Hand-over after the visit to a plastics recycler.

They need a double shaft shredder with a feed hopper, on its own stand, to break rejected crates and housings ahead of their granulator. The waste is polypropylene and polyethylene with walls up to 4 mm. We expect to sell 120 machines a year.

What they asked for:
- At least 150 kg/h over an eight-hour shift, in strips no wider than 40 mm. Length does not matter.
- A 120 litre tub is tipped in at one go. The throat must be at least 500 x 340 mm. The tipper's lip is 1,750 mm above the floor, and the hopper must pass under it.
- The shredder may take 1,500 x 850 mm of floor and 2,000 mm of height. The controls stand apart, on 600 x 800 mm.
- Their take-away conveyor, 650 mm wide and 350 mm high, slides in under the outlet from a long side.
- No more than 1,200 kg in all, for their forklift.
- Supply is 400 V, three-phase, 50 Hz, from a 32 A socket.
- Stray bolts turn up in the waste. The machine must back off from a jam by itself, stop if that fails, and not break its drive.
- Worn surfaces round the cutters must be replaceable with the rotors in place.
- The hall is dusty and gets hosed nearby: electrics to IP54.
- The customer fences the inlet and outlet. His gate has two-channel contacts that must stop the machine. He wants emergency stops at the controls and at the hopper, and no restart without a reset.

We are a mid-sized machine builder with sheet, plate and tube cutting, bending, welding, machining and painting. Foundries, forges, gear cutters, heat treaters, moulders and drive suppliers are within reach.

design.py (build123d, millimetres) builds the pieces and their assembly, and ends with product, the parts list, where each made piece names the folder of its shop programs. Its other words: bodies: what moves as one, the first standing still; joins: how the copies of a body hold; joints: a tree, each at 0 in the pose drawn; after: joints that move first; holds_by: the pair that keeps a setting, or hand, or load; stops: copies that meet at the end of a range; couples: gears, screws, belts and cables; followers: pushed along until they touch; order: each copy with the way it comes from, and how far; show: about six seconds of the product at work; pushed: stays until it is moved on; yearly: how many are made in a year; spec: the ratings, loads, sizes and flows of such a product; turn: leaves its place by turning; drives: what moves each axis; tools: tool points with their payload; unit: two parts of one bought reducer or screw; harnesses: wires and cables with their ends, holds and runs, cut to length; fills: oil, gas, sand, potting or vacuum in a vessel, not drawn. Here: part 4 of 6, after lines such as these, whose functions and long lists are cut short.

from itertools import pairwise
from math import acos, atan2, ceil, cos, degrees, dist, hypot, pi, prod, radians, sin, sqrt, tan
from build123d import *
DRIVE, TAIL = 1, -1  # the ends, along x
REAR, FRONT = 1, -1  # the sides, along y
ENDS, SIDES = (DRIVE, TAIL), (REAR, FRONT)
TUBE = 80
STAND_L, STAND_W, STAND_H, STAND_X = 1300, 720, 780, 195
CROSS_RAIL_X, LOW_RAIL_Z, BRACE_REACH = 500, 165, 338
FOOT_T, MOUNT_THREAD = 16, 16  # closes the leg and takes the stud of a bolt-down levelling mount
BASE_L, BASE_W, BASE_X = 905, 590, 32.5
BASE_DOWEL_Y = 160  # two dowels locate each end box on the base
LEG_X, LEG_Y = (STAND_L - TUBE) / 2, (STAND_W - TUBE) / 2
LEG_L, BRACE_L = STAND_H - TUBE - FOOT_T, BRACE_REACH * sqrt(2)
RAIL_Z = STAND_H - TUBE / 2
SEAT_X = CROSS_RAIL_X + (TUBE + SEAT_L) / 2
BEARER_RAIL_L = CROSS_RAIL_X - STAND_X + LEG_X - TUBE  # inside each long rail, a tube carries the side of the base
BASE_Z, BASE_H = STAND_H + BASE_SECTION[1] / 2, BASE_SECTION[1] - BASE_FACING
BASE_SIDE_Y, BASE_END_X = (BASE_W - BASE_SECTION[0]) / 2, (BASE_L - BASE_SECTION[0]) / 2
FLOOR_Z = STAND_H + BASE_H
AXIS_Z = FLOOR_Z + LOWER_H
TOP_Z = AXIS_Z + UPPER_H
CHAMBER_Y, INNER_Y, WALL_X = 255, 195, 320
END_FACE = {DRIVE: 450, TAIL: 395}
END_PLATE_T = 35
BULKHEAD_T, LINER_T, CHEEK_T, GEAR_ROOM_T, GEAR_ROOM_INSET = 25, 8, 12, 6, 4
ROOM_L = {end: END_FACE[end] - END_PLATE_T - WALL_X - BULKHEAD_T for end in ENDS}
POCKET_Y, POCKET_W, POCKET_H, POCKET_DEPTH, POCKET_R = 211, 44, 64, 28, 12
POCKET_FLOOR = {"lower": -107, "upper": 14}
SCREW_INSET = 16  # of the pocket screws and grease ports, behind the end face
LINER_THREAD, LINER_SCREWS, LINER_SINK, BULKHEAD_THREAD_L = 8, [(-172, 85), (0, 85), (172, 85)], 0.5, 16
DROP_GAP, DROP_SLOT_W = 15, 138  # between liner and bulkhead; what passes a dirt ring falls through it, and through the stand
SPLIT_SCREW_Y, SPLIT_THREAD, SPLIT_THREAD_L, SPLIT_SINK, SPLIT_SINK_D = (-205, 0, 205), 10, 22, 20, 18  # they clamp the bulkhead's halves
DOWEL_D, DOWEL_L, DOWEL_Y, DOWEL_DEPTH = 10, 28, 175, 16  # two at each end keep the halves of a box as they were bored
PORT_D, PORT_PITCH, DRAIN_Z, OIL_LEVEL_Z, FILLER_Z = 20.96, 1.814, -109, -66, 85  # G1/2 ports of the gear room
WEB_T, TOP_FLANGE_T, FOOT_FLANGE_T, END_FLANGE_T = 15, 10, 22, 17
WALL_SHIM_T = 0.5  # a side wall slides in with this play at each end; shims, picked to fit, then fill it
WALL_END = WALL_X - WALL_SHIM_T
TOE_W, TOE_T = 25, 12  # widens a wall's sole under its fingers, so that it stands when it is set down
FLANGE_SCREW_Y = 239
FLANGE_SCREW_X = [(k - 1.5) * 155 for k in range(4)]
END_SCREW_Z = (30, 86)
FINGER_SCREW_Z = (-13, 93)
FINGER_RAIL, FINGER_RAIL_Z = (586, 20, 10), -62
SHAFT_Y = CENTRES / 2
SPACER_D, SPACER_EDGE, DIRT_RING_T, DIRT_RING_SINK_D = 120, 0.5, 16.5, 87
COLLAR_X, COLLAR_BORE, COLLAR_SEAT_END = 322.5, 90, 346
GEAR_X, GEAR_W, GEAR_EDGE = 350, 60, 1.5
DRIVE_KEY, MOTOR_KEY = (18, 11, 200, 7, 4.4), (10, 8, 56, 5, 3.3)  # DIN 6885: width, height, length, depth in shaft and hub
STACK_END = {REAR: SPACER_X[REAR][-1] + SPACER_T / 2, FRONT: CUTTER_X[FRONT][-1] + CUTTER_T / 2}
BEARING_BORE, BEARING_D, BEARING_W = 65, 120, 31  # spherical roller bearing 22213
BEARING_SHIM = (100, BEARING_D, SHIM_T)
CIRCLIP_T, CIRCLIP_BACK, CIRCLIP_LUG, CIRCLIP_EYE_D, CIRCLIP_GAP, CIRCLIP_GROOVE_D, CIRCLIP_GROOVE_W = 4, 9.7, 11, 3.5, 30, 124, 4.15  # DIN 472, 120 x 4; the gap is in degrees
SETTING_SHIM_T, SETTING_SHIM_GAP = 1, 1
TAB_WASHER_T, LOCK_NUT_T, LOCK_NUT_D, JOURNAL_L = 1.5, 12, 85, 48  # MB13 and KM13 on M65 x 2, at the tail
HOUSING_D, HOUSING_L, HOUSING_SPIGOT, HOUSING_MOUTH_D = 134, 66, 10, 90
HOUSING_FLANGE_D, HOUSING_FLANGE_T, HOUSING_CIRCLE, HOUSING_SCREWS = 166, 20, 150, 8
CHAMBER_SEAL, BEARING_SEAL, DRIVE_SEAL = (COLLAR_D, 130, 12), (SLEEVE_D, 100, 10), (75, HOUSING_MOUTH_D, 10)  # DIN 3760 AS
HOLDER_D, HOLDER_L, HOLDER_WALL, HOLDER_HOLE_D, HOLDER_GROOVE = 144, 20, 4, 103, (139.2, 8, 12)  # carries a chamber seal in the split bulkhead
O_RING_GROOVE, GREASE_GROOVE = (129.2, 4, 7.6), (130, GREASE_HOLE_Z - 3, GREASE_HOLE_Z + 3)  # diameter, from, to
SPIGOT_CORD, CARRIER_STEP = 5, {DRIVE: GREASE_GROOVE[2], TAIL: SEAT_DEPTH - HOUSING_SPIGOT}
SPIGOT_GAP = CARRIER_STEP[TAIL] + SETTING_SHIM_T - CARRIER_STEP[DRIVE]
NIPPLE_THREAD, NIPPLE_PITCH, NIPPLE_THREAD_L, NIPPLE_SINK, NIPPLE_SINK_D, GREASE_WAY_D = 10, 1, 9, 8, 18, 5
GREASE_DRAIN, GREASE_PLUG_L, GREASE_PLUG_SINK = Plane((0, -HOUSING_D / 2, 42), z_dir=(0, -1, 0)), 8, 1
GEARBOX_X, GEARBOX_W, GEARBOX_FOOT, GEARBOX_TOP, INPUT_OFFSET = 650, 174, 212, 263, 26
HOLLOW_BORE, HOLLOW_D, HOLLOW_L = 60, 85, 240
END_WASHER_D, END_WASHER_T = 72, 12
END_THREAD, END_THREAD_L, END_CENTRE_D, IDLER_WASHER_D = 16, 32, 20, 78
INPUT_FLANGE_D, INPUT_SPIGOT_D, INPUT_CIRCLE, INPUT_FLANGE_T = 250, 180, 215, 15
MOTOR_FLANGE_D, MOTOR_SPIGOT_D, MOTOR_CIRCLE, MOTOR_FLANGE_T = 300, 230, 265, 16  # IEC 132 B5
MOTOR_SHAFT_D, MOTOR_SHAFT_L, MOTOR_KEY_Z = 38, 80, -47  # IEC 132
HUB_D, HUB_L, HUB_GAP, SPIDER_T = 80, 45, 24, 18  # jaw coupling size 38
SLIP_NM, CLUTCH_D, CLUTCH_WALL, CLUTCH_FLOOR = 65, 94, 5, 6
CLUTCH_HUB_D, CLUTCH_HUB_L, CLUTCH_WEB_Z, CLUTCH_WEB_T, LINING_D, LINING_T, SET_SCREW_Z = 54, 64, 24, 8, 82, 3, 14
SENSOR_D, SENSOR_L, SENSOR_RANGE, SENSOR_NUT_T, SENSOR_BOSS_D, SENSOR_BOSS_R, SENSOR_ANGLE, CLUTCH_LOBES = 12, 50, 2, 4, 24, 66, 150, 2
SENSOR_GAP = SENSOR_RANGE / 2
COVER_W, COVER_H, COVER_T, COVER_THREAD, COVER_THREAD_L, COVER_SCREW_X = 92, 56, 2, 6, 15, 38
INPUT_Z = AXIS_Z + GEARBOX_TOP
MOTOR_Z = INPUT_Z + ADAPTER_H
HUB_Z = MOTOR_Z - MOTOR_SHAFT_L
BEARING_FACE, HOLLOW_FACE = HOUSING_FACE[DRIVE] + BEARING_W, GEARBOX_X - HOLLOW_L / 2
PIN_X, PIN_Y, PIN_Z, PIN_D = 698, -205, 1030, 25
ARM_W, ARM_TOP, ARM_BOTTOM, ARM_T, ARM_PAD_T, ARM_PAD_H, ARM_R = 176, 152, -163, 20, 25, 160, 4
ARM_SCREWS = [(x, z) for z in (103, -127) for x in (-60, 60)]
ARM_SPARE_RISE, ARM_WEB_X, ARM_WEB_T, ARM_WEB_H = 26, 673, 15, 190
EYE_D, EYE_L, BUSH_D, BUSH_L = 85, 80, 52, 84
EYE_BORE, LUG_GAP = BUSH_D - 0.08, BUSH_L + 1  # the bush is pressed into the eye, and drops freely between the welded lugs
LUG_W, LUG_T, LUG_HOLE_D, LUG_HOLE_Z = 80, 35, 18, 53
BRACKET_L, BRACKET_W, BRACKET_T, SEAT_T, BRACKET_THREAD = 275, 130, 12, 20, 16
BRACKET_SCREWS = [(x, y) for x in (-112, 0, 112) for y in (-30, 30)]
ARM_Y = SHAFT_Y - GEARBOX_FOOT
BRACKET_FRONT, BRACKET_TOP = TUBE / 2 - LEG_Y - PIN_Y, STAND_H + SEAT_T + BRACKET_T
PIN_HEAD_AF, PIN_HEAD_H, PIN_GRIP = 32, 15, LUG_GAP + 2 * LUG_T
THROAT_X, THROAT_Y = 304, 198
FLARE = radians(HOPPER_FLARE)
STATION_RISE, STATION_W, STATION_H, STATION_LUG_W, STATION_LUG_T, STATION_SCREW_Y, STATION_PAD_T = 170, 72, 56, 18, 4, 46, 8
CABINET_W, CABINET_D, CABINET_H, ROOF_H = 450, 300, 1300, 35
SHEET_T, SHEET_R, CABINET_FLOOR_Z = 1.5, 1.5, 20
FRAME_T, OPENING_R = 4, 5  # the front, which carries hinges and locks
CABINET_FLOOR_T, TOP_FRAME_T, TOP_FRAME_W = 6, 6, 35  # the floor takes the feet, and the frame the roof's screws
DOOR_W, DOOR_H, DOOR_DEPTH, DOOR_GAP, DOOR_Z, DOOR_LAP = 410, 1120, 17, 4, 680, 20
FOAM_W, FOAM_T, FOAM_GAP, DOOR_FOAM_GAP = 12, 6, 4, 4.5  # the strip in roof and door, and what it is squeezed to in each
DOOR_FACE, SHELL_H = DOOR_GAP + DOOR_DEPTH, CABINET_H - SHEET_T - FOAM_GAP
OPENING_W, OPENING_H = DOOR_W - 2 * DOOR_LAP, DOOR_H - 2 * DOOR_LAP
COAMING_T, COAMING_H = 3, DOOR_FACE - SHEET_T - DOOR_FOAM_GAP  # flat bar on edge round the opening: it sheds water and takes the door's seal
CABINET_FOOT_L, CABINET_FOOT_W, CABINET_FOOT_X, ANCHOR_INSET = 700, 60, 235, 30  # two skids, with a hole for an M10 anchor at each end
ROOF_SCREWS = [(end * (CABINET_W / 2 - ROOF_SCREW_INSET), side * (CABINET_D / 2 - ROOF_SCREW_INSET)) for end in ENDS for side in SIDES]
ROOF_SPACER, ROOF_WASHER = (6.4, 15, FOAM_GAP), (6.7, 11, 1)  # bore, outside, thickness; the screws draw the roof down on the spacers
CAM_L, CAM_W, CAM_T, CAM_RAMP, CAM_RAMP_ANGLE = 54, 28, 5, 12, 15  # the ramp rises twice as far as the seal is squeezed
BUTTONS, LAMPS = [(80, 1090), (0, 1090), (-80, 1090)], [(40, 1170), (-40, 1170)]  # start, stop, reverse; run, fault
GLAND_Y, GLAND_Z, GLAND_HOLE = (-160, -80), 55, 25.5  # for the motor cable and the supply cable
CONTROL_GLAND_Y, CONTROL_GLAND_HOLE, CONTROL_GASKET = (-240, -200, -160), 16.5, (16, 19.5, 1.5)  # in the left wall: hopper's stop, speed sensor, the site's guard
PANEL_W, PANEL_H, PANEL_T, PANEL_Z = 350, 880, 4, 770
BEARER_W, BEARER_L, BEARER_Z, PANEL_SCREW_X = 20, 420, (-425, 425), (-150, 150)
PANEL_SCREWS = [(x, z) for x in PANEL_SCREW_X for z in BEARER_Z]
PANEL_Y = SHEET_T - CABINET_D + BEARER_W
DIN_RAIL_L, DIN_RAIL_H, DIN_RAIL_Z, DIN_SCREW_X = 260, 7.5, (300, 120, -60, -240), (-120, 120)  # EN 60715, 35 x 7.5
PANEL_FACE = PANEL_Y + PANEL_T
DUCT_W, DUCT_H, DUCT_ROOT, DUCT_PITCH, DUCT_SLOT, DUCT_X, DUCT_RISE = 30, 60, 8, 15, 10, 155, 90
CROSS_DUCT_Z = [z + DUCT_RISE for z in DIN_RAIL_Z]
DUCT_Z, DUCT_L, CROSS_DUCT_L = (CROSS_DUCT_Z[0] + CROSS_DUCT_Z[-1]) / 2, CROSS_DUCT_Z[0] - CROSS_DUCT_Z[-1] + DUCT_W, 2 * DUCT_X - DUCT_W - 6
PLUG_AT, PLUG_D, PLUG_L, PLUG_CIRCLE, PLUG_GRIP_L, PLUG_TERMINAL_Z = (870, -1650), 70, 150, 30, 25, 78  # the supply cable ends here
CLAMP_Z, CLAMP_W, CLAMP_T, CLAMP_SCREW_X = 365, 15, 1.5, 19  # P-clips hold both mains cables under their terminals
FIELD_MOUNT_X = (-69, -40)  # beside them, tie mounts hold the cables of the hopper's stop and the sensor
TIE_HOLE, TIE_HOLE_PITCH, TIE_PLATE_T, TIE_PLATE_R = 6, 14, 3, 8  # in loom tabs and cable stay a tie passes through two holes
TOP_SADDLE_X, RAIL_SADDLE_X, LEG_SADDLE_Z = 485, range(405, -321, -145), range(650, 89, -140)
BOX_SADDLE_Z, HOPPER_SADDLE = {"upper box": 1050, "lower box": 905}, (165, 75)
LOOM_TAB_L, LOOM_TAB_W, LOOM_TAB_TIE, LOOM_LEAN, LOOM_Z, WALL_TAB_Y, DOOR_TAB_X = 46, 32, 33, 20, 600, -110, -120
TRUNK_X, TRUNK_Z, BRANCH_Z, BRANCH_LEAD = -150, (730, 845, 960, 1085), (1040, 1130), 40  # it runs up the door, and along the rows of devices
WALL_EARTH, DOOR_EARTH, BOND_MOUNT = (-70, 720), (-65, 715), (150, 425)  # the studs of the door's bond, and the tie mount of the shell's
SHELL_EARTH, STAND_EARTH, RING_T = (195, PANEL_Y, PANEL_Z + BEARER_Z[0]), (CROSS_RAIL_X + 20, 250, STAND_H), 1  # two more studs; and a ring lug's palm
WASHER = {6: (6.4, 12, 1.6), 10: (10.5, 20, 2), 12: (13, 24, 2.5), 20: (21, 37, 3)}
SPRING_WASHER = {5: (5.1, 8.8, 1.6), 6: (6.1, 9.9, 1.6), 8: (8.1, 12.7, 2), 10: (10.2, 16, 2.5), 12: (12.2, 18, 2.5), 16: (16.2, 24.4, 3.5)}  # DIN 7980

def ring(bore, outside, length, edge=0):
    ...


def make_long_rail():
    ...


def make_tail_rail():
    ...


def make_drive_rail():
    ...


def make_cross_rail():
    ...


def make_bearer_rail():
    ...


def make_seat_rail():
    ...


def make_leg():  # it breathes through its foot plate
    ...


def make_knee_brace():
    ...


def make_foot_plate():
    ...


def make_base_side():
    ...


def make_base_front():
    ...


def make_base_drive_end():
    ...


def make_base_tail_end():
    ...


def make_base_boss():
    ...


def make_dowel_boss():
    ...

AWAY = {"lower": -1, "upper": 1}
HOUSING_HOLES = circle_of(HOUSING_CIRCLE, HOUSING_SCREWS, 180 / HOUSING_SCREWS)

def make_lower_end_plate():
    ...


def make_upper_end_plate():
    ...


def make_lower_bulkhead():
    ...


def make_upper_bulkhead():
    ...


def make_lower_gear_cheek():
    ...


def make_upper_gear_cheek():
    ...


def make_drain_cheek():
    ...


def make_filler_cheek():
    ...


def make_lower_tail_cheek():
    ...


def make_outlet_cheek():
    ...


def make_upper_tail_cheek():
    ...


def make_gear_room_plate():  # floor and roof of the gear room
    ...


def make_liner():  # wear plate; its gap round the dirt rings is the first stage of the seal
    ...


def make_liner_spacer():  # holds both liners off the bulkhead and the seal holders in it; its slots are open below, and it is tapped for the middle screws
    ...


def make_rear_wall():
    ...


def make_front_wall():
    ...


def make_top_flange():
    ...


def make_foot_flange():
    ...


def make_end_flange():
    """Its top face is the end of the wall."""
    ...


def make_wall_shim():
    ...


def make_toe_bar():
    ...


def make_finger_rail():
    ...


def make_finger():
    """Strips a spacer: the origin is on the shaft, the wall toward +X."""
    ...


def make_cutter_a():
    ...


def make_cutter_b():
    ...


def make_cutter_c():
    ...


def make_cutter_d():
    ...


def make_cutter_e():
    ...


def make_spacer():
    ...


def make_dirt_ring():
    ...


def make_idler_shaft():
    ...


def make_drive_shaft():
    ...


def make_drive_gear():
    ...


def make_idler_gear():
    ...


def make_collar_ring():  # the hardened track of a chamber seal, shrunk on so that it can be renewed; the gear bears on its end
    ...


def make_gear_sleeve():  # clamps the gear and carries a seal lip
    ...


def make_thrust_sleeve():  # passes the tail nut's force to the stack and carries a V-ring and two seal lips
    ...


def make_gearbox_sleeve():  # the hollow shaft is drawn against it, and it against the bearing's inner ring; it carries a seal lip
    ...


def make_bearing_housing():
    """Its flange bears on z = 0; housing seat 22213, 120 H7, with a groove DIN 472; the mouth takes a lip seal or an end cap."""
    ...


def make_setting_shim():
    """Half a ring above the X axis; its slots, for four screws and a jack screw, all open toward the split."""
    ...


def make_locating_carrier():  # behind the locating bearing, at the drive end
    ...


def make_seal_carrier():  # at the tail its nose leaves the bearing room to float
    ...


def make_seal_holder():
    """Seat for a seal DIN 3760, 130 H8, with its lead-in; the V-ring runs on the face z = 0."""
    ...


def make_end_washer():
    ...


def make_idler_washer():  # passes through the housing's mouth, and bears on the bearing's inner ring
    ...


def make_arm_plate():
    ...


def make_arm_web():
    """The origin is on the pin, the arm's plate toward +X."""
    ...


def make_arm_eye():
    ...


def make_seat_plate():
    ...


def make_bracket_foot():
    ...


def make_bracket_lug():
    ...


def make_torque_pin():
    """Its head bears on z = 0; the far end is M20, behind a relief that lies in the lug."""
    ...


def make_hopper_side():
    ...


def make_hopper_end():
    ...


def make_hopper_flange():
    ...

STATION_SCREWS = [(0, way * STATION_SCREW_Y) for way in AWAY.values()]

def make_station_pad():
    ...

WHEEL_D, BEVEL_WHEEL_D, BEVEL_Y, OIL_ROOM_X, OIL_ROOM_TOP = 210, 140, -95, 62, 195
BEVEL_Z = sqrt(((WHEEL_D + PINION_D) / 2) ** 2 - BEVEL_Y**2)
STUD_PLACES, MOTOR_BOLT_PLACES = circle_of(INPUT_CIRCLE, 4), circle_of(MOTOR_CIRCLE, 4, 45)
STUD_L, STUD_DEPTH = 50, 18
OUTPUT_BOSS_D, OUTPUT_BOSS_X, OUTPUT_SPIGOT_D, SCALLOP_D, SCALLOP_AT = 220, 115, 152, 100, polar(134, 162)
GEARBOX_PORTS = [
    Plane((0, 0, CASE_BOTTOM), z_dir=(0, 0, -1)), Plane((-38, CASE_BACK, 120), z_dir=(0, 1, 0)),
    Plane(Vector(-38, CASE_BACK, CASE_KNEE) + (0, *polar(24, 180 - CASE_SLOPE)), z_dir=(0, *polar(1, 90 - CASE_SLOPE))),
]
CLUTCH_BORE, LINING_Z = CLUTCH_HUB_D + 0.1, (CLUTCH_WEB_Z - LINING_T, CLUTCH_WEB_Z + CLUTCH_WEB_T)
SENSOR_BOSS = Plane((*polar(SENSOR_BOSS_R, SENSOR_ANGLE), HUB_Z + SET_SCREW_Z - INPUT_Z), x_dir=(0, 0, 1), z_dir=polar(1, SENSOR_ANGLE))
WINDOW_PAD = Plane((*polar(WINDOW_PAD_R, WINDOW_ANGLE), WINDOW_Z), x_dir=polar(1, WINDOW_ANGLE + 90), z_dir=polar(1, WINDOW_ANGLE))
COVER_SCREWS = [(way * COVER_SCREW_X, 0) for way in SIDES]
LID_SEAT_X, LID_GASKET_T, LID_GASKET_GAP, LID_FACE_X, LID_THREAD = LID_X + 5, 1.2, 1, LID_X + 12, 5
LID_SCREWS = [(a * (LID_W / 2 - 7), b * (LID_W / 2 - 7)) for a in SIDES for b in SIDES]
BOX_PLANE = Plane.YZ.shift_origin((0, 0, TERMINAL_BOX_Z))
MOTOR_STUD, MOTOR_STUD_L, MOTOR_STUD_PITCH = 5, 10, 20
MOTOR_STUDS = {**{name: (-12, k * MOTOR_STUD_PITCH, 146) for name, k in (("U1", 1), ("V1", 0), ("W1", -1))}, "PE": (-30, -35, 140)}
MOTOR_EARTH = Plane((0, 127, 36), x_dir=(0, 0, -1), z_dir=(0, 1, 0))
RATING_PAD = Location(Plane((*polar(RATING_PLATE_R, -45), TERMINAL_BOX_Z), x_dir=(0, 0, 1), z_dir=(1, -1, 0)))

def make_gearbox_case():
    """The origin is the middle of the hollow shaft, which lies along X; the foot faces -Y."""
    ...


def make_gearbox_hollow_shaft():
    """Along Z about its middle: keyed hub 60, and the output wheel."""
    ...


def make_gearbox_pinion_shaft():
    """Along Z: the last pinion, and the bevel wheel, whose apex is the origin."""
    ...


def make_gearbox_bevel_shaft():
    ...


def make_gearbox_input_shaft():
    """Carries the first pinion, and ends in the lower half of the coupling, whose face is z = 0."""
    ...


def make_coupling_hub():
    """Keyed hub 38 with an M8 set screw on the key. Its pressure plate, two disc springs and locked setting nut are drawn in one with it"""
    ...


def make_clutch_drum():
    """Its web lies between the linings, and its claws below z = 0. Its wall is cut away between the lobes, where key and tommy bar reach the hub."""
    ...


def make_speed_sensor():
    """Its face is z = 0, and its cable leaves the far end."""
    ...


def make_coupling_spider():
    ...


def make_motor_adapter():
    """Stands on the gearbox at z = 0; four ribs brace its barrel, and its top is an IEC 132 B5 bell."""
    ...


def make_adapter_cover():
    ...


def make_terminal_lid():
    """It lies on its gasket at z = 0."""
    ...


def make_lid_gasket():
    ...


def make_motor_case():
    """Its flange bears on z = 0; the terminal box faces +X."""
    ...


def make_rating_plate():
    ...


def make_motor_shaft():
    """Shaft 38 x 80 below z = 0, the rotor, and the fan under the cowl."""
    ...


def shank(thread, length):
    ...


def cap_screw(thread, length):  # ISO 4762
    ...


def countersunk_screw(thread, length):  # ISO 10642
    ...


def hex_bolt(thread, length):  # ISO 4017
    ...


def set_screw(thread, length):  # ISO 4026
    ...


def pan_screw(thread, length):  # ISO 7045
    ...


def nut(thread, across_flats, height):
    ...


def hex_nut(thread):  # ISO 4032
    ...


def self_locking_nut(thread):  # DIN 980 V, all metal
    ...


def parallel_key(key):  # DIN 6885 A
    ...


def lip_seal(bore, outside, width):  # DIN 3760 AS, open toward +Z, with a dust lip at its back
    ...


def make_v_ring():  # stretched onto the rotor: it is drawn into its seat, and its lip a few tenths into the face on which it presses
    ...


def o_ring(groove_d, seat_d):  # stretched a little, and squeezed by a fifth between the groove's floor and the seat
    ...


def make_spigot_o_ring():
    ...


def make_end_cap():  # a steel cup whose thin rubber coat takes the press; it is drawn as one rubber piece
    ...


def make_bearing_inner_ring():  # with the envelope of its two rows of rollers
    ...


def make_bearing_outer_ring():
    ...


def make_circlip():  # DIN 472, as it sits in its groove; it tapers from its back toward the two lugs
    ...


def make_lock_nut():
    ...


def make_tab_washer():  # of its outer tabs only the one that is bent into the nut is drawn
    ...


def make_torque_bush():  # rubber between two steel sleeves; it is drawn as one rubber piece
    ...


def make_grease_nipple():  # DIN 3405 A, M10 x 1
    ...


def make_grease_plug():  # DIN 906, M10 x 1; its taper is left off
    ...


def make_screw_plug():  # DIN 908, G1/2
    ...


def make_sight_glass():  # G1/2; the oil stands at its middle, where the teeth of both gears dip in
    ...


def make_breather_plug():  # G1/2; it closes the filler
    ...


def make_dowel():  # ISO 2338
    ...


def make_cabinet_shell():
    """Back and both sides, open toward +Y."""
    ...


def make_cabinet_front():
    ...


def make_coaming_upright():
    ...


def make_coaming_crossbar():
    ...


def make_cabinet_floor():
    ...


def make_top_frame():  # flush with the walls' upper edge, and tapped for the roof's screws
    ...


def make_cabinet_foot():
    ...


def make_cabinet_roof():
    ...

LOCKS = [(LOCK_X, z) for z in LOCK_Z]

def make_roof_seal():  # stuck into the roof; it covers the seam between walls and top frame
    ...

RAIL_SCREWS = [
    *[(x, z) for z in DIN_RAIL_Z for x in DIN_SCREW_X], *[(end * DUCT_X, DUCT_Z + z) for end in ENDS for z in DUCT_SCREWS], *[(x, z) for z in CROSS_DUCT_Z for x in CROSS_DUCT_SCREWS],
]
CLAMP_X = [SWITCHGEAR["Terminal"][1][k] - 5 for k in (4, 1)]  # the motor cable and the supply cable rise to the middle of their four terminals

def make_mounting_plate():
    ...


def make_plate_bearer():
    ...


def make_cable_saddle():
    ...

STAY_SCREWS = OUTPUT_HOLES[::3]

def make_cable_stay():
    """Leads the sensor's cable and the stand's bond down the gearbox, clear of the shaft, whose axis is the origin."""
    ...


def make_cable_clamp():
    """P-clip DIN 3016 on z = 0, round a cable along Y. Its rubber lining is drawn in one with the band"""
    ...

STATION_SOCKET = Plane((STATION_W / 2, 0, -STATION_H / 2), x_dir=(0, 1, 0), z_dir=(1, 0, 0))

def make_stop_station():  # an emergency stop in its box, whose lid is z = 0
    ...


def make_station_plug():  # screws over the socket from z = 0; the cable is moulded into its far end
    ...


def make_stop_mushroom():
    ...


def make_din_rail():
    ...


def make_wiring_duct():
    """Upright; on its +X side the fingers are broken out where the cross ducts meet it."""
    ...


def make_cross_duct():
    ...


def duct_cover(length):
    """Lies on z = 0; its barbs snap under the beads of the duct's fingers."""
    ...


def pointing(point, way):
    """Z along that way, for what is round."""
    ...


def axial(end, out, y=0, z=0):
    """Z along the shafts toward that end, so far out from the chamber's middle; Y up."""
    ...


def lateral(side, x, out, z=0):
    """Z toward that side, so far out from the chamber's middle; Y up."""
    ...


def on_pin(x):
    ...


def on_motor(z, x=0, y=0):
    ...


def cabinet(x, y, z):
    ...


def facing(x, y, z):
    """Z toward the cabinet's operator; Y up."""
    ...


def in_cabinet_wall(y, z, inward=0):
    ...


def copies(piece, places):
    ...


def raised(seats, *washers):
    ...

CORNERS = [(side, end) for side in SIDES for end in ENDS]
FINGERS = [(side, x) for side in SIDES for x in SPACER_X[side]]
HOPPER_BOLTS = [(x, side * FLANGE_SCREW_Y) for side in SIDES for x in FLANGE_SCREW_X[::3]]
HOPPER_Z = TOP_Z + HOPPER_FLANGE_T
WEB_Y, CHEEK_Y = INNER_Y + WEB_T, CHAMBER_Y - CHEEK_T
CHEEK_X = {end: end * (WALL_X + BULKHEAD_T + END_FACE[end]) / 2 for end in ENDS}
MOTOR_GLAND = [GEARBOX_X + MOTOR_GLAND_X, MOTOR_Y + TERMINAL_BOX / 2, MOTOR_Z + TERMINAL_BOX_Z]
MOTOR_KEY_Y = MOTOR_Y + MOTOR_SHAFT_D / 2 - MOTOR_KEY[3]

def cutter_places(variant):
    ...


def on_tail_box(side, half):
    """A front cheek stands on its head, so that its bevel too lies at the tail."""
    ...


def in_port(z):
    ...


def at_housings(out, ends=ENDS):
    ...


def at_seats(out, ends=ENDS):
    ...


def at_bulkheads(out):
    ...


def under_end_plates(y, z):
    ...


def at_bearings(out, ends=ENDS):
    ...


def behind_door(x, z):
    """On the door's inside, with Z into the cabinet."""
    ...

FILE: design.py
# A ring lug lies on z = 0 of its seat, and its wire leaves along Y.
EARTH_PLACES = [
    facing(*SHELL_EARTH), behind_door(*DOOR_EARTH) * Rot(0, 0, 135), Location(STAND_EARTH, (0, 0, 180)), in_cabinet_wall(*WALL_EARTH, CABINET_W - SHEET_T) * Rot(0, 0, 180),
]
LUG_SEATS = [*[place * Pos(0, 0, 3) for place in EARTH_PLACES], on_motor(MOTOR_Z) * MOTOR_EARTH.location]
EARTH_WASHER_SEATS = [seat * Pos(0, 0, RING_T) for seat in LUG_SEATS]
BOX_PLACE = on_motor(MOTOR_Z) * BOX_PLANE.location
STUD_WASHER_SEATS = [BOX_PLACE * Pos(x, y, z + RING_T) for x, y, z in MOTOR_STUDS.values()]
GEARBOX_PLACE = Location((GEARBOX_X, SHAFT_Y, AXIS_Z))
DRAINS, OIL_LEVELS, BREATHERS = ([in_port(z), GEARBOX_PLACE * port.location] for z, port in zip((DRAIN_Z, OIL_LEVEL_Z, FILLER_Z), GEARBOX_PORTS))
LINER_PLACES = [axial(-end, DROP_GAP - WALL_X) * Rot(0, 0, turn) for turn in (180, 0) for end in ENDS]
# At the drive end a chamber seal's lip faces the oil; at the tail it faces the chamber, and is packed with grease
CHAMBER_SEAL_PLACES = [axial(DRIVE, end * (WALL_X + HOLDER_WALL + CHAMBER_SEAL[2] / 2) - CHAMBER_SEAL[2] / 2, side * SHAFT_Y) for side, end in CORNERS]
SPLIT_SCREW_SEATS = [Location((end * (WALL_X + BULKHEAD_T / 2), y, TOP_Z - SPLIT_SINK)) for end in ENDS for y in SPLIT_SCREW_Y]
SENSOR_SEAT = on_motor(INPUT_Z) * SENSOR_BOSS.location
SENSOR_PLACE = SENSOR_SEAT * Pos(0, 0, CLUTCH_D / 2 + SENSOR_GAP - SENSOR_BOSS_R)
COVER_PLACE = on_motor(INPUT_Z) * WINDOW_PAD.location
COVER_SCREW_SEATS = [COVER_PLACE * Pos(x, y, COVER_T) for x, y in COVER_SCREWS]
END_WASHER_SEATS = [axial(DRIVE, HOLLOW_FACE + HOLLOW_L - END_WASHER_T, SHAFT_Y), axial(DRIVE, BEARING_FACE, -SHAFT_Y)]
POCKET_SCREW_SEATS = [Location((end * (END_FACE[end] - SCREW_INSET), side * POCKET_Y, AXIS_Z + z)) for z in POCKET_FLOOR.values() for end in ENDS for side in SIDES]
FINGER_SCREW_SEATS = [lateral(side, x, WEB_Y, z) for side, x in FINGERS for z in FINGER_SCREW_Z]
WALL_SCREW_SEATS = [axial(-end, END_FLANGE_T - WALL_END, side * FLANGE_SCREW_Y, way * z) for end in ENDS for side in SIDES for way in AWAY.values() for z in END_SCREW_Z]
FOOT_SCREW_SEATS = [Location((x, side * FLANGE_SCREW_Y, FLOOR_Z + FOOT_FLANGE_T)) for side in SIDES for x in FLANGE_SCREW_X]
HOUSING_SCREW_SEATS = [place * Pos(x, y) for place in at_housings(HOUSING_FLANGE_T) for x, y in HOUSING_HOLES]
ARM_SCREW_SEATS = [lateral(FRONT, GEARBOX_X + x, ARM_T - ARM_Y, PIN_Z + z - AXIS_Z) for x, z in ARM_SCREWS]
BRACKET_SCREW_SEATS = [Location((PIN_X + x, PIN_Y + y, BRACKET_TOP)) for x, y in BRACKET_SCREWS]
GLAND_SEATS = [*[in_cabinet_wall(y, GLAND_Z) for y in GLAND_Y], pointing(MOTOR_GLAND, (0, 1, 0))]
CONTROL_GLAND_SEATS = [pointing(cabinet(-CABINET_W / 2, y, GLAND_Z), (-1, 0, 0)) for y in CONTROL_GLAND_Y]
PAD_PLACE = Plane((-THROAT_X, 0, HOPPER_Z), x_dir=(0, 1, 0), z_dir=(-cos(FLARE), 0, -sin(FLARE))).location * Pos(0, -STATION_RISE)
STATION_PLACE = PAD_PLACE * Pos(0, 0, STATION_PAD_T + STATION_H)
STATION_SCREW_SEATS = [PAD_PLACE * Pos(x, y, STATION_PAD_T + STATION_LUG_T) for x, y in STATION_SCREWS]
RAIL_SADDLES = {f"rail {n}": lateral(REAR, x, STAND_W / 2, RAIL_Z - AXIS_Z) * Rot(0, 0, 90) for n, x in enumerate(RAIL_SADDLE_X, 1)}
LEG_SADDLES = {f"leg {n}": lateral(REAR, STAND_X - LEG_X, STAND_W / 2, z - AXIS_Z) for n, z in enumerate(LEG_SADDLE_Z, 1)}
SADDLE_PLACES = {
    "rail top": Location((TOP_SADDLE_X, LEG_Y, STAND_H)), **RAIL_SADDLES, "rail end": lateral(REAR, STAND_X - LEG_X, STAND_W / 2, RAIL_Z - AXIS_Z), **LEG_SADDLES,
    **{name: lateral(REAR, CHEEK_X[TAIL], CHAMBER_Y, z - AXIS_Z) for name, z in BOX_SADDLE_Z.items()},
    "hopper wall": PAD_PLACE * Pos(HOPPER_SADDLE[0], STATION_RISE - HOPPER_SADDLE[1]) * Rot(0, 0, -45),
}
STAY_PLACE = axial(DRIVE, GEARBOX_X - OUTPUT_BOSS_X - TIE_PLATE_T, SHAFT_Y)
STAY_SCREW_SEATS = [STAY_PLACE * Location((x, y, 0), (180, 0, 0)) for x, y in STAY_SCREWS]

LOOM_TAB_PLACES = [
    Plane(cabinet(SHEET_T - CABINET_W / 2, WALL_TAB_Y, LOOM_Z), x_dir=(1, 0, 0), z_dir=(0, -1, 0)).location,
    Plane(cabinet(DOOR_TAB_X, DOOR_FACE - SHEET_T, LOOM_Z), x_dir=(0, -1, 0), z_dir=(-1, 0, 0)).location,
]
# Tie mounts: on the plate for the field cables and the shell's bond; up the door, and ahead of each button and lamp
PANEL_MOUNT_PLACES = {
    **{f"{cable} tie": facing(x, PANEL_FACE, CLAMP_Z) for cable, x in zip(("hopper", "sensor"), FIELD_MOUNT_X)},
    "bond tie": facing(BOND_MOUNT[0], PANEL_FACE, BOND_MOUNT[1]) * Rot(0, 0, -30),
}
MOUNT_PLACES = {
    **PANEL_MOUNT_PLACES, **{f"trunk {n}": behind_door(TRUNK_X, z) for n, z in enumerate(TRUNK_Z, 1)},
    **{f"{name} {n}": behind_door(x - BRANCH_LEAD, z) * Rot(0, 0, -90) for name, row, z in zip(("button", "lamp"), (BUTTONS, LAMPS), BRANCH_Z) for n, (x, _) in enumerate(reversed(row), 1)},
}
CLAMP_PLACES = [facing(x, PANEL_FACE, CLAMP_Z) for x in CLAMP_X]
PLUG_PLACE = Plane((*PLUG_AT, PLUG_D / 2), x_dir=(0, 0, -1), z_dir=(0, -1, 0)).location
CAM_SCREW_SEATS = [pointing(cabinet(x, -FRAME_T - CAM_T, z), (0, -1, 0)) for x, z in LOCKS]
ROOF_SCREW_SEATS = [Pos(cabinet(x, y - CABINET_D / 2, CABINET_H)) for x, y in ROOF_SCREWS]

if __name__ == "__main__":
    assembly = Compound(children=[
        *copies(make_long_rail(), [Location((STAND_X, side * LEG_Y, RAIL_Z), (0, 0, 90 + 90 * side)) for side in SIDES]),  # Long rail
        Location((STAND_X + LEG_X, 0, RAIL_Z), (0, 0, 90)) * make_drive_rail(),  # Drive rail-1
        Location((STAND_X - LEG_X, 0, RAIL_Z), (0, 0, -90)) * make_tail_rail(),  # Tail rail-1
        *copies(make_cross_rail(), [Location((x, 0, z), (0, 0, 90)) for x, z in ((STAND_X + LEG_X, LOW_RAIL_Z), (STAND_X - LEG_X, LOW_RAIL_Z), (CROSS_RAIL_X, RAIL_Z))]),  # Cross rail
        *copies(make_bearer_rail(), [Location((CROSS_RAIL_X - (TUBE + BEARER_RAIL_L) / 2, side * (LEG_Y - TUBE), RAIL_Z)) for side in SIDES]),  # Bearer rail
        Location((SEAT_X, PIN_Y, RAIL_Z)) * make_seat_rail(),  # Seat rail-1
        *copies(make_leg(), [Location((STAND_X + end * LEG_X, side * LEG_Y, FOOT_T + LEG_L / 2), (0, 90, 0)) for side, end in CORNERS]),  # Leg
        *copies(make_knee_brace(), [Plane((STAND_X + end * (LEG_X - (TUBE + BRACE_REACH) / 2), side * LEG_Y, STAND_H - TUBE - BRACE_REACH / 2), (-1, 0, end), (0, 1, 0)).location * Pos(0, TUBE / 2) for side, end in CORNERS]),  # Knee brace
        *copies(make_foot_plate(), [Location((STAND_X + end * LEG_X, side * LEG_Y, 0)) for side, end in CORNERS]),  # Foot plate
        Location((BASE_X, BASE_SIDE_Y, BASE_Z), (0, 0, 180)) * make_base_side(),  # Base side-1
        Location((BASE_X, -BASE_SIDE_Y, BASE_Z)) * make_base_front(),  # Base front-1
        Location((BASE_X + BASE_END_X, 0, BASE_Z), (0, 0, 90)) * make_base_drive_end(),  # Base drive end-1
        Location((BASE_X - BASE_END_X, 0, BASE_Z), (0, 0, -90)) * make_base_tail_end(),  # Base tail end-1
        *copies(make_base_boss(), [Location((x, side * FLANGE_SCREW_Y, FLOOR_Z)) for side in SIDES for x in FLANGE_SCREW_X]),  # Base boss
        *copies(make_base_boss(), under_end_plates(POCKET_Y, FLOOR_Z)),  # Base boss
        *copies(make_dowel_boss(), under_end_plates(BASE_DOWEL_Y, FLOOR_Z)),  # Dowel boss
        *copies(make_dowel(), under_end_plates(BASE_DOWEL_Y, FLOOR_Z - DOWEL_DEPTH)),  # Base dowel
        Location((PIN_X, PIN_Y, STAND_H)) * make_seat_plate(),  # Seat plate-1

        *copies(make_lower_end_plate(), [axial(end, END_FACE[end] - END_PLATE_T) for end in ENDS]),  # Lower end plate
        *copies(make_upper_end_plate(), [axial(end, END_FACE[end] - END_PLATE_T) for end in ENDS]),  # Upper end plate
        *copies(make_lower_bulkhead(), [axial(end, WALL_X) for end in ENDS]),  # Lower bulkhead
        *copies(make_upper_bulkhead(), [axial(end, WALL_X) for end in ENDS]),  # Upper bulkhead
        lateral(FRONT, CHEEK_X[DRIVE], CHEEK_Y) * make_lower_gear_cheek(),  # Lower gear cheek-1
        lateral(FRONT, CHEEK_X[DRIVE], CHEEK_Y) * make_upper_gear_cheek(),  # Upper gear cheek-1
        lateral(REAR, CHEEK_X[DRIVE], CHEEK_Y) * make_drain_cheek(),  # Drain cheek-1
        lateral(REAR, CHEEK_X[DRIVE], CHEEK_Y) * make_filler_cheek(),  # Filler cheek-1
        on_tail_box(FRONT, "lower") * make_lower_tail_cheek(),  # Lower tail cheek-1
        on_tail_box(REAR, "lower") * make_outlet_cheek(),  # Outlet cheek-1
        *copies(make_upper_tail_cheek(), [on_tail_box(side, "upper") for side in SIDES]),  # Upper tail cheek
        *copies(make_gear_room_plate(), [Location((WALL_X + BULKHEAD_T + ROOM_L[DRIVE] / 2, 0, z)) for z in (FLOOR_Z + GEAR_ROOM_INSET, TOP_Z - GEAR_ROOM_INSET - GEAR_ROOM_T)]),  # Gear room plate
        *copies(make_dowel(), [Location((end * (END_FACE[end] - SCREW_INSET), side * DOWEL_Y, AXIS_Z - DOWEL_DEPTH)) for side, end in CORNERS]),  # Dowel
        *copies(make_screw_plug(), DRAINS),  # Screw plug
        *copies(make_sight_glass(), OIL_LEVELS),  # Sight glass
        *copies(make_breather_plug(), BREATHERS),  # Breather plug
        *copies(make_grease_nipple(), [Location((end * (END_FACE[end] - SCREW_INSET), side * SHAFT_Y, TOP_Z - NIPPLE_SINK)) for side, end in CORNERS]),  # Grease nipple
        *copies(make_liner_spacer(), [axial(-end, -WALL_X) for end in ENDS]),  # Liner spacer
        *copies(make_liner(), LINER_PLACES),  # Liner
        *copies(countersunk_screw(LINER_THREAD, 35), [place * Pos(x, y, LINER_T - LINER_SINK) for place in LINER_PLACES for x, y in LINER_SCREWS[::2]]),  # Liner screw
        *copies(countersunk_screw(LINER_THREAD, 20), [place * Pos(*LINER_SCREWS[1], LINER_T - LINER_SINK) for place in LINER_PLACES]),  # Liner middle screw
        *copies(ring(*SPRING_WASHER[SPLIT_THREAD]), SPLIT_SCREW_SEATS),  # Split lock washer
        *copies(cap_screw(SPLIT_THREAD, 120), raised(SPLIT_SCREW_SEATS, SPRING_WASHER[SPLIT_THREAD])),  # Split screw
        *copies(ring(*SPRING_WASHER[12]), POCKET_SCREW_SEATS),  # Pocket lock washer
        *copies(cap_screw(12, 45), raised(POCKET_SCREW_SEATS, SPRING_WASHER[12])),  # Pocket screw

        lateral(REAR, 0, INNER_Y) * make_rear_wall(),  # Rear wall-1
        lateral(FRONT, 0, INNER_Y) * make_front_wall(),  # Front wall-1
        *copies(make_top_flange(), [Location((0, side * WEB_Y, TOP_Z - TOP_FLANGE_T), (0, 0, 90 - 90 * side)) for side in SIDES]),  # Top flange
        *copies(make_foot_flange(), [Location((0, side * WEB_Y, FLOOR_Z), (0, 0, 90 - 90 * side)) for side in SIDES]),  # Foot flange
        *copies(make_end_flange(), [axial(end, WALL_END - END_FLANGE_T, side * WEB_Y) * Rot(0, 0, 90 - 90 * side * end) for side, end in CORNERS]),  # End flange
        *copies(make_wall_shim(), [axial(side, (side * end * (WALL_X + WALL_END) - WALL_SHIM_T) / 2, side * WEB_Y) for side, end in CORNERS]),  # Wall shim
        *copies(make_toe_bar(), [Location((0, side * (INNER_Y - TOE_W / 2), FLOOR_Z)) for side in SIDES]),  # Toe bar
        *copies(make_finger_rail(), [lateral(side, 0, INNER_Y - FINGER_RAIL[2], FINGER_RAIL_Z) for side in SIDES]),  # Finger rail
        *copies(make_finger(), [axial(side, side * x, side * SHAFT_Y) for side, x in FINGERS]),  # Finger
        *copies(ring(*SPRING_WASHER[10]), FINGER_SCREW_SEATS),  # Finger lock washer
        *copies(cap_screw(10, 35), raised(FINGER_SCREW_SEATS, SPRING_WASHER[10])),  # Finger screw
        *copies(ring(*WASHER[10]), WALL_SCREW_SEATS),  # Wall washer
        *copies(ring(*SPRING_WASHER[10]), raised(WALL_SCREW_SEATS, WASHER[10])),  # Wall lock washer
        *copies(cap_screw(10, 35), raised(WALL_SCREW_SEATS, WASHER[10], SPRING_WASHER[10])),  # Wall screw
        *copies(ring(*WASHER[12]), FOOT_SCREW_SEATS),  # Foot washer
        *copies(ring(*SPRING_WASHER[12]), raised(FOOT_SCREW_SEATS, WASHER[12])),  # Foot lock washer
        *copies(cap_screw(12, 45), raised(FOOT_SCREW_SEATS, WASHER[12], SPRING_WASHER[12])),  # Foot screw

        axial(DRIVE, 0, SHAFT_Y) * make_drive_shaft(),  # Drive shaft-1
        axial(DRIVE, 0, -SHAFT_Y) * make_idler_shaft(),  # Idler shaft-1
        *copies(make_collar_ring(), [axial(DRIVE, COLLAR_X, side * SHAFT_Y) for side in SIDES]),  # Collar ring
        *copies(make_cutter_a(), cutter_places(0)),  # Cutter A
        *copies(make_cutter_b(), cutter_places(1)),  # Cutter B
        *copies(make_cutter_c(), cutter_places(2)),  # Cutter C
        *copies(make_cutter_d(), cutter_places(3)),  # Cutter D
        *copies(make_cutter_e(), cutter_places(4)),  # Cutter E
        *copies(make_spacer(), [axial(DRIVE, x, side * SHAFT_Y) for side, x in FINGERS]),  # Spacer
        *copies(make_dirt_ring(), [axial(end, STACK_END[side] + DIRT_RING_T / 2, side * SHAFT_Y) for side, end in CORNERS]),  # Dirt ring
        axial(DRIVE, GEAR_X, SHAFT_Y) * make_drive_gear(),  # Drive gear-1
        axial(DRIVE, GEAR_X, -SHAFT_Y) * make_idler_gear(),  # Idler gear-1
        *copies(make_gear_sleeve(), [axial(DRIVE, GEAR_X + GEAR_W, side * SHAFT_Y) for side in SIDES]),  # Gear sleeve
        *copies(make_thrust_sleeve(), [axial(TAIL, STACK_END[side] + DIRT_RING_T, side * SHAFT_Y) for side in SIDES]),  # Thrust sleeve
        *copies(make_v_ring(), [axial(end, STACK_END[side] + DIRT_RING_T, side * SHAFT_Y) for side, end in CORNERS]),  # V-ring
        *copies(make_seal_holder(), at_bulkheads(0)),  # Seal holder
        *copies(o_ring(HOLDER_GROOVE[0], HOLDER_D), at_bulkheads(sum(HOLDER_GROOVE[1:]) / 2)),  # Holder O-ring
        *copies(lip_seal(*CHAMBER_SEAL), CHAMBER_SEAL_PLACES),  # Chamber seal
        *copies(make_locating_carrier(), at_seats(0, [DRIVE])),  # Locating carrier
        *copies(make_seal_carrier(), at_seats(0, [TAIL])),  # Seal carrier
        *copies(make_spigot_o_ring(), at_seats(CARRIER_STEP[DRIVE] + SPIGOT_GAP / 2, [DRIVE])),  # Spigot O-ring
        *copies(o_ring(O_RING_GROOVE[0], HOUSING_D), at_seats(sum(O_RING_GROOVE[1:]) / 2)),  # Carrier O-ring
        *copies(lip_seal(*BEARING_SEAL), at_seats(0)),  # Bearing seal
        *copies(make_setting_shim(), [place * Rot(0, 0, turn) for turn in (0, 180) for place in at_housings(-SETTING_SHIM_T, [DRIVE])]),  # Setting shim
        *copies(make_circlip(), at_housings(-CIRCLIP_T, [DRIVE])),  # Bearing circlip
        *copies(ring(*BEARING_SHIM), at_housings(BEARING_W, [DRIVE])),  # Bearing shim
        *copies(make_bearing_inner_ring(), at_bearings(0)),  # Bearing inner ring
        *copies(make_bearing_outer_ring(), at_bearings(0)),  # Bearing outer ring
        *copies(make_tab_washer(), at_bearings(BEARING_W, [TAIL])),  # Tab washer
        *copies(make_lock_nut(), at_bearings(BEARING_W + TAB_WASHER_T, [TAIL])),  # Shaft nut
        *copies(make_bearing_housing(), at_housings(0)),  # Bearing housing
        *copies(make_grease_plug(), [place * GREASE_DRAIN.offset(-GREASE_PLUG_SINK).location for place in at_housings(0)]),  # Grease plug
        *copies(ring(*SPRING_WASHER[8]), HOUSING_SCREW_SEATS),  # Housing lock washer
        *copies(cap_screw(8, 35), raised(HOUSING_SCREW_SEATS, SPRING_WASHER[8])),  # Housing screw
        *copies(make_end_cap(), at_housings(HOUSING_L - DRIVE_SEAL[2] - 1)[1:]),  # End cap
        at_housings(HOUSING_L - 1)[0] * Rot(180, 0, 0) * lip_seal(*DRIVE_SEAL),  # Drive seal-1

        axial(DRIVE, BEARING_FACE, SHAFT_Y) * make_gearbox_sleeve(),  # Gearbox sleeve-1
        Location((GEARBOX_X, SHAFT_Y, AXIS_Z + HOLLOW_BORE / 2 - DRIVE_KEY[3])) * parallel_key(DRIVE_KEY),  # Drive key-1
        GEARBOX_PLACE * make_gearbox_case(),  # Gearbox case-1
        axial(DRIVE, GEARBOX_X, SHAFT_Y) * make_gearbox_hollow_shaft(),  # Gearbox hollow shaft-1
        axial(DRIVE, GEARBOX_X, SHAFT_Y + BEVEL_Y, BEVEL_Z) * make_gearbox_pinion_shaft(),  # Gearbox pinion shaft-1
        Location((GEARBOX_X, SHAFT_Y + BEVEL_Y, AXIS_Z)) * make_gearbox_bevel_shaft(),  # Gearbox bevel shaft-1
        on_motor(HUB_Z - HUB_GAP) * make_gearbox_input_shaft(),  # Gearbox input shaft-1
        END_WASHER_SEATS[0] * make_end_washer(),  # End washer-1
        END_WASHER_SEATS[1] * make_idler_washer(),  # Idler washer-1
        *copies(countersunk_screw(END_THREAD, 40), [seat * Pos(0, 0, END_WASHER_T) for seat in END_WASHER_SEATS]),  # End screw
        *copies(shank(12, STUD_L), [on_motor(INPUT_Z + STUD_L - STUD_DEPTH, x, y) for x, y in STUD_PLACES]),  # Adapter stud
        on_motor(INPUT_Z) * make_motor_adapter(),  # Motor adapter-1
        *copies(ring(*WASHER[12]), [on_motor(INPUT_Z + INPUT_FLANGE_T, x, y) for x, y in STUD_PLACES]),  # Adapter washer
        *copies(self_locking_nut(12), [on_motor(INPUT_Z + INPUT_FLANGE_T + WASHER[12][2]) * Rot(0, 0, 90 * k) * Pos(0, INPUT_CIRCLE / 2) for k in range(4)]),  # Adapter nut
        on_motor(HUB_Z - HUB_GAP / 2) * make_coupling_spider(),  # Coupling spider-1
        on_motor(HUB_Z) * make_coupling_hub(),  # Coupling hub-1
        on_motor(HUB_Z) * make_clutch_drum(),  # Clutch drum-1
        *copies(ring(CLUTCH_BORE, LINING_D, LINING_T), [on_motor(HUB_Z + z) for z in LINING_Z]),  # Clutch lining
        SENSOR_PLACE * make_speed_sensor(),  # Speed sensor-1
        SENSOR_SEAT * nut(SENSOR_D, 17, SENSOR_NUT_T),  # Sensor nut-1
        COVER_PLACE * make_adapter_cover(),  # Adapter cover-1
        *copies(ring(*SPRING_WASHER[COVER_THREAD]), COVER_SCREW_SEATS),  # Cover lock washer
        *copies(cap_screw(COVER_THREAD, 16), raised(COVER_SCREW_SEATS, SPRING_WASHER[COVER_THREAD])),  # Cover screw
        Plane((GEARBOX_X, MOTOR_KEY_Y, MOTOR_Z + MOTOR_KEY_Z), (0, 0, 1), (0, 1, 0)).location * parallel_key(MOTOR_KEY),  # Motor key-1
        pointing((GEARBOX_X, MOTOR_KEY_Y + MOTOR_KEY[1] + 16, HUB_Z + SET_SCREW_Z), (0, 1, 0)) * set_screw(8, 16),  # Hub set screw-1
        on_motor(MOTOR_Z) * make_motor_case(),  # Motor case-1
        on_motor(MOTOR_Z) * make_motor_shaft(),  # Motor shaft-1
        on_motor(MOTOR_Z) * RATING_PAD * make_rating_plate(),  # Rating plate-1
        *copies(ring(*SPRING_WASHER[MOTOR_STUD]), STUD_WASHER_SEATS),  # Stud washer
        *copies(hex_nut(MOTOR_STUD), raised(STUD_WASHER_SEATS, SPRING_WASHER[MOTOR_STUD])),  # Stud nut
        BOX_PLACE * Pos(0, 0, LID_SEAT_X) * make_lid_gasket(),  # Lid gasket-1
        BOX_PLACE * Pos(0, 0, LID_SEAT_X + LID_GASKET_GAP) * make_terminal_lid(),  # Terminal lid-1
        *copies(cap_screw(LID_THREAD, 12), [BOX_PLACE * Pos(x, y, LID_FACE_X) for x, y in LID_SCREWS]),  # Lid screw

        STAY_PLACE * make_cable_stay(),  # Cable stay-1
        *copies(ring(*SPRING_WASHER[12]), STAY_SCREW_SEATS),  # Stay lock washer
        *copies(hex_bolt(12, 20), raised(STAY_SCREW_SEATS, SPRING_WASHER[12])),  # Stay screw
        *copies(ring(*SPRING_WASHER[12]), [on_motor(MOTOR_Z + MOTOR_FLANGE_T, x, y) for x, y in MOTOR_BOLT_PLACES]),  # Motor washer
        *copies(cap_screw(12, 35), [on_motor(MOTOR_Z + MOTOR_FLANGE_T + SPRING_WASHER[12][2], x, y) for x, y in MOTOR_BOLT_PLACES]),  # Motor bolt

        lateral(FRONT, GEARBOX_X, -ARM_Y, PIN_Z - AXIS_Z) * make_arm_plate(),  # Arm plate-1
        on_pin(ARM_WEB_X) * make_arm_web(),  # Arm web-1
        on_pin(PIN_X - EYE_L / 2) * make_arm_eye(),  # Arm eye-1
        on_pin(PIN_X - BUSH_L / 2) * make_torque_bush(),  # Torque bush-1
        *copies(ring(*SPRING_WASHER[16]), ARM_SCREW_SEATS),  # Arm lock washer
        *copies(cap_screw(16, 50), raised(ARM_SCREW_SEATS, SPRING_WASHER[16])),  # Arm screw
        Location((PIN_X, PIN_Y, STAND_H + SEAT_T)) * make_bracket_foot(),  # Bracket foot-1
        *copies(make_bracket_lug(), [on_pin(PIN_X + end * (LUG_GAP + LUG_T) / 2 - LUG_T / 2) for end in ENDS]),  # Bracket lug
        *copies(ring(*SPRING_WASHER[16]), BRACKET_SCREW_SEATS),  # Bracket washer
        *copies(cap_screw(16, 40), raised(BRACKET_SCREW_SEATS, SPRING_WASHER[16])),  # Bracket screw
        on_pin(PIN_X + PIN_GRIP / 2) * make_torque_pin(),  # Torque pin-1
        on_pin(PIN_X - PIN_GRIP / 2 - WASHER[20][2]) * ring(*WASHER[20]),  # Pin washer-1
        on_pin(PIN_X - PIN_GRIP / 2 - WASHER[20][2]) * Rot(180, 0, 0) * self_locking_nut(20),  # Pin nut-1

        Location((0, 0, TOP_Z)) * make_hopper_flange(),  # Hopper flange-1
        *copies(make_hopper_side(), [Location((0, side * THROAT_Y, HOPPER_Z), (0, 0, 90 - 90 * side)) for side in SIDES]),  # Hopper side
        *copies(make_hopper_end(), [Location((end * THROAT_X, 0, HOPPER_Z), (0, 0, -90 * end)) for end in ENDS]),  # Hopper end
        *copies(cap_screw(12, 30), [Location((x, y, HOPPER_Z)) for x, y in HOPPER_BOLTS]),  # Hopper screw
        *copies(self_locking_nut(12), [Location((x, y, TOP_Z - TOP_FLANGE_T), (180, 0, 0)) for x, y in HOPPER_BOLTS]),  # Hopper nut
        PAD_PLACE * make_station_pad(),  # Station pad-1
        STATION_PLACE * make_stop_station(),  # Stop station-1
        STATION_PLACE * make_stop_mushroom(),  # Station button-1
        *copies(ring(*WASHER[6]), STATION_SCREW_SEATS),  # Station washer
        *copies(cap_screw(6, 12), raised(STATION_SCREW_SEATS, WASHER[6])),  # Station screw
        STATION_PLACE * STATION_SOCKET.location * make_station_plug(),  # Station plug-1
        *copies(make_cable_saddle(), SADDLE_PLACES.values()),  # Cable saddle

        Pos(cabinet(0, 0, 0)) * make_cabinet_shell(),  # Cabinet shell-1
        facing(0, -FRAME_T, 0) * make_cabinet_front(),  # Cabinet front-1
        Pos(cabinet(0, -CABINET_D / 2, CABINET_FLOOR_Z)) * make_cabinet_floor(),  # Cabinet floor-1
        *copies(make_cabinet_foot(), [Pos(cabinet(end * CABINET_FOOT_X, -CABINET_D / 2, 0)) for end in ENDS]),  # Cabinet foot
        *copies(make_coaming_upright(), [facing(end * (OPENING_W + COAMING_T) / 2, 0, DOOR_Z) * Rot(0, 0, 90) for end in ENDS]),  # Coaming upright
        *copies(make_coaming_crossbar(), [facing(0, 0, DOOR_Z + way * (OPENING_H + COAMING_T) / 2) for way in AWAY.values()]),  # Coaming crossbar
        Pos(cabinet(0, -CABINET_D / 2, SHELL_H - TOP_FRAME_T)) * make_top_frame(),  # Top frame-1
        Pos(cabinet(0, -CABINET_D / 2, CABINET_H)) * make_cabinet_roof(),  # Cabinet roof-1
        Pos(cabinet(0, -CABINET_D / 2, CABINET_H - SHEET_T - FOAM_T)) * make_roof_seal(),  # Roof seal-1
        *copies(ring(*ROOF_SPACER), [Pos(cabinet(x, y - CABINET_D / 2, SHELL_H)) for x, y in ROOF_SCREWS]),  # Roof spacer
        *copies(ring(*ROOF_WASHER), ROOF_SCREW_SEATS),  # Roof washer
        *copies(hex_bolt(6, 16), raised(ROOF_SCREW_SEATS, ROOF_WASHER)),  # Roof screw
        *copies(make_plate_bearer(), [facing(0, PANEL_Y - BEARER_W, PANEL_Z + z) for z in BEARER_Z]),  # Plate bearer
        facing(0, PANEL_Y, PANEL_Z) * make_mounting_plate(),  # Mounting plate-1
        *copies(cap_screw(6, 12), [facing(x, PANEL_FACE, PANEL_Z + z) for x, z in PANEL_SCREWS]),  # Plate screw
        *copies(make_din_rail(), [facing(0, PANEL_FACE, PANEL_Z + z) for z in DIN_RAIL_Z]),  # DIN rail
        *copies(make_wiring_duct(), [facing(end * DUCT_X, PANEL_FACE, PANEL_Z + DUCT_Z) * Rot(0, 0, 90 - 90 * end) for end in ENDS]),  # Wiring duct
        *copies(duct_cover(DUCT_L), [facing(end * DUCT_X, PANEL_FACE + DUCT_H, PANEL_Z + DUCT_Z) for end in ENDS]),  # Duct cover
        *copies(make_cross_duct(), [facing(0, PANEL_FACE, PANEL_Z + z) * Rot(0, 0, 90) for z in CROSS_DUCT_Z]),  # Cross duct
        *copies(duct_cover(CROSS_DUCT_L), [facing(0, PANEL_FACE + DUCT_H, PANEL_Z + z) * Rot(0, 0, 90) for z in CROSS_DUCT_Z]),  # Cross duct cover
        *copies(pan_screw(4, 6), [facing(x, PANEL_FACE + 1, PANEL_Z + z) for x, z in RAIL_SCREWS]),  # Rail screw
        *copies(make_cable_clamp(), CLAMP_PLACES),  # Cable clamp
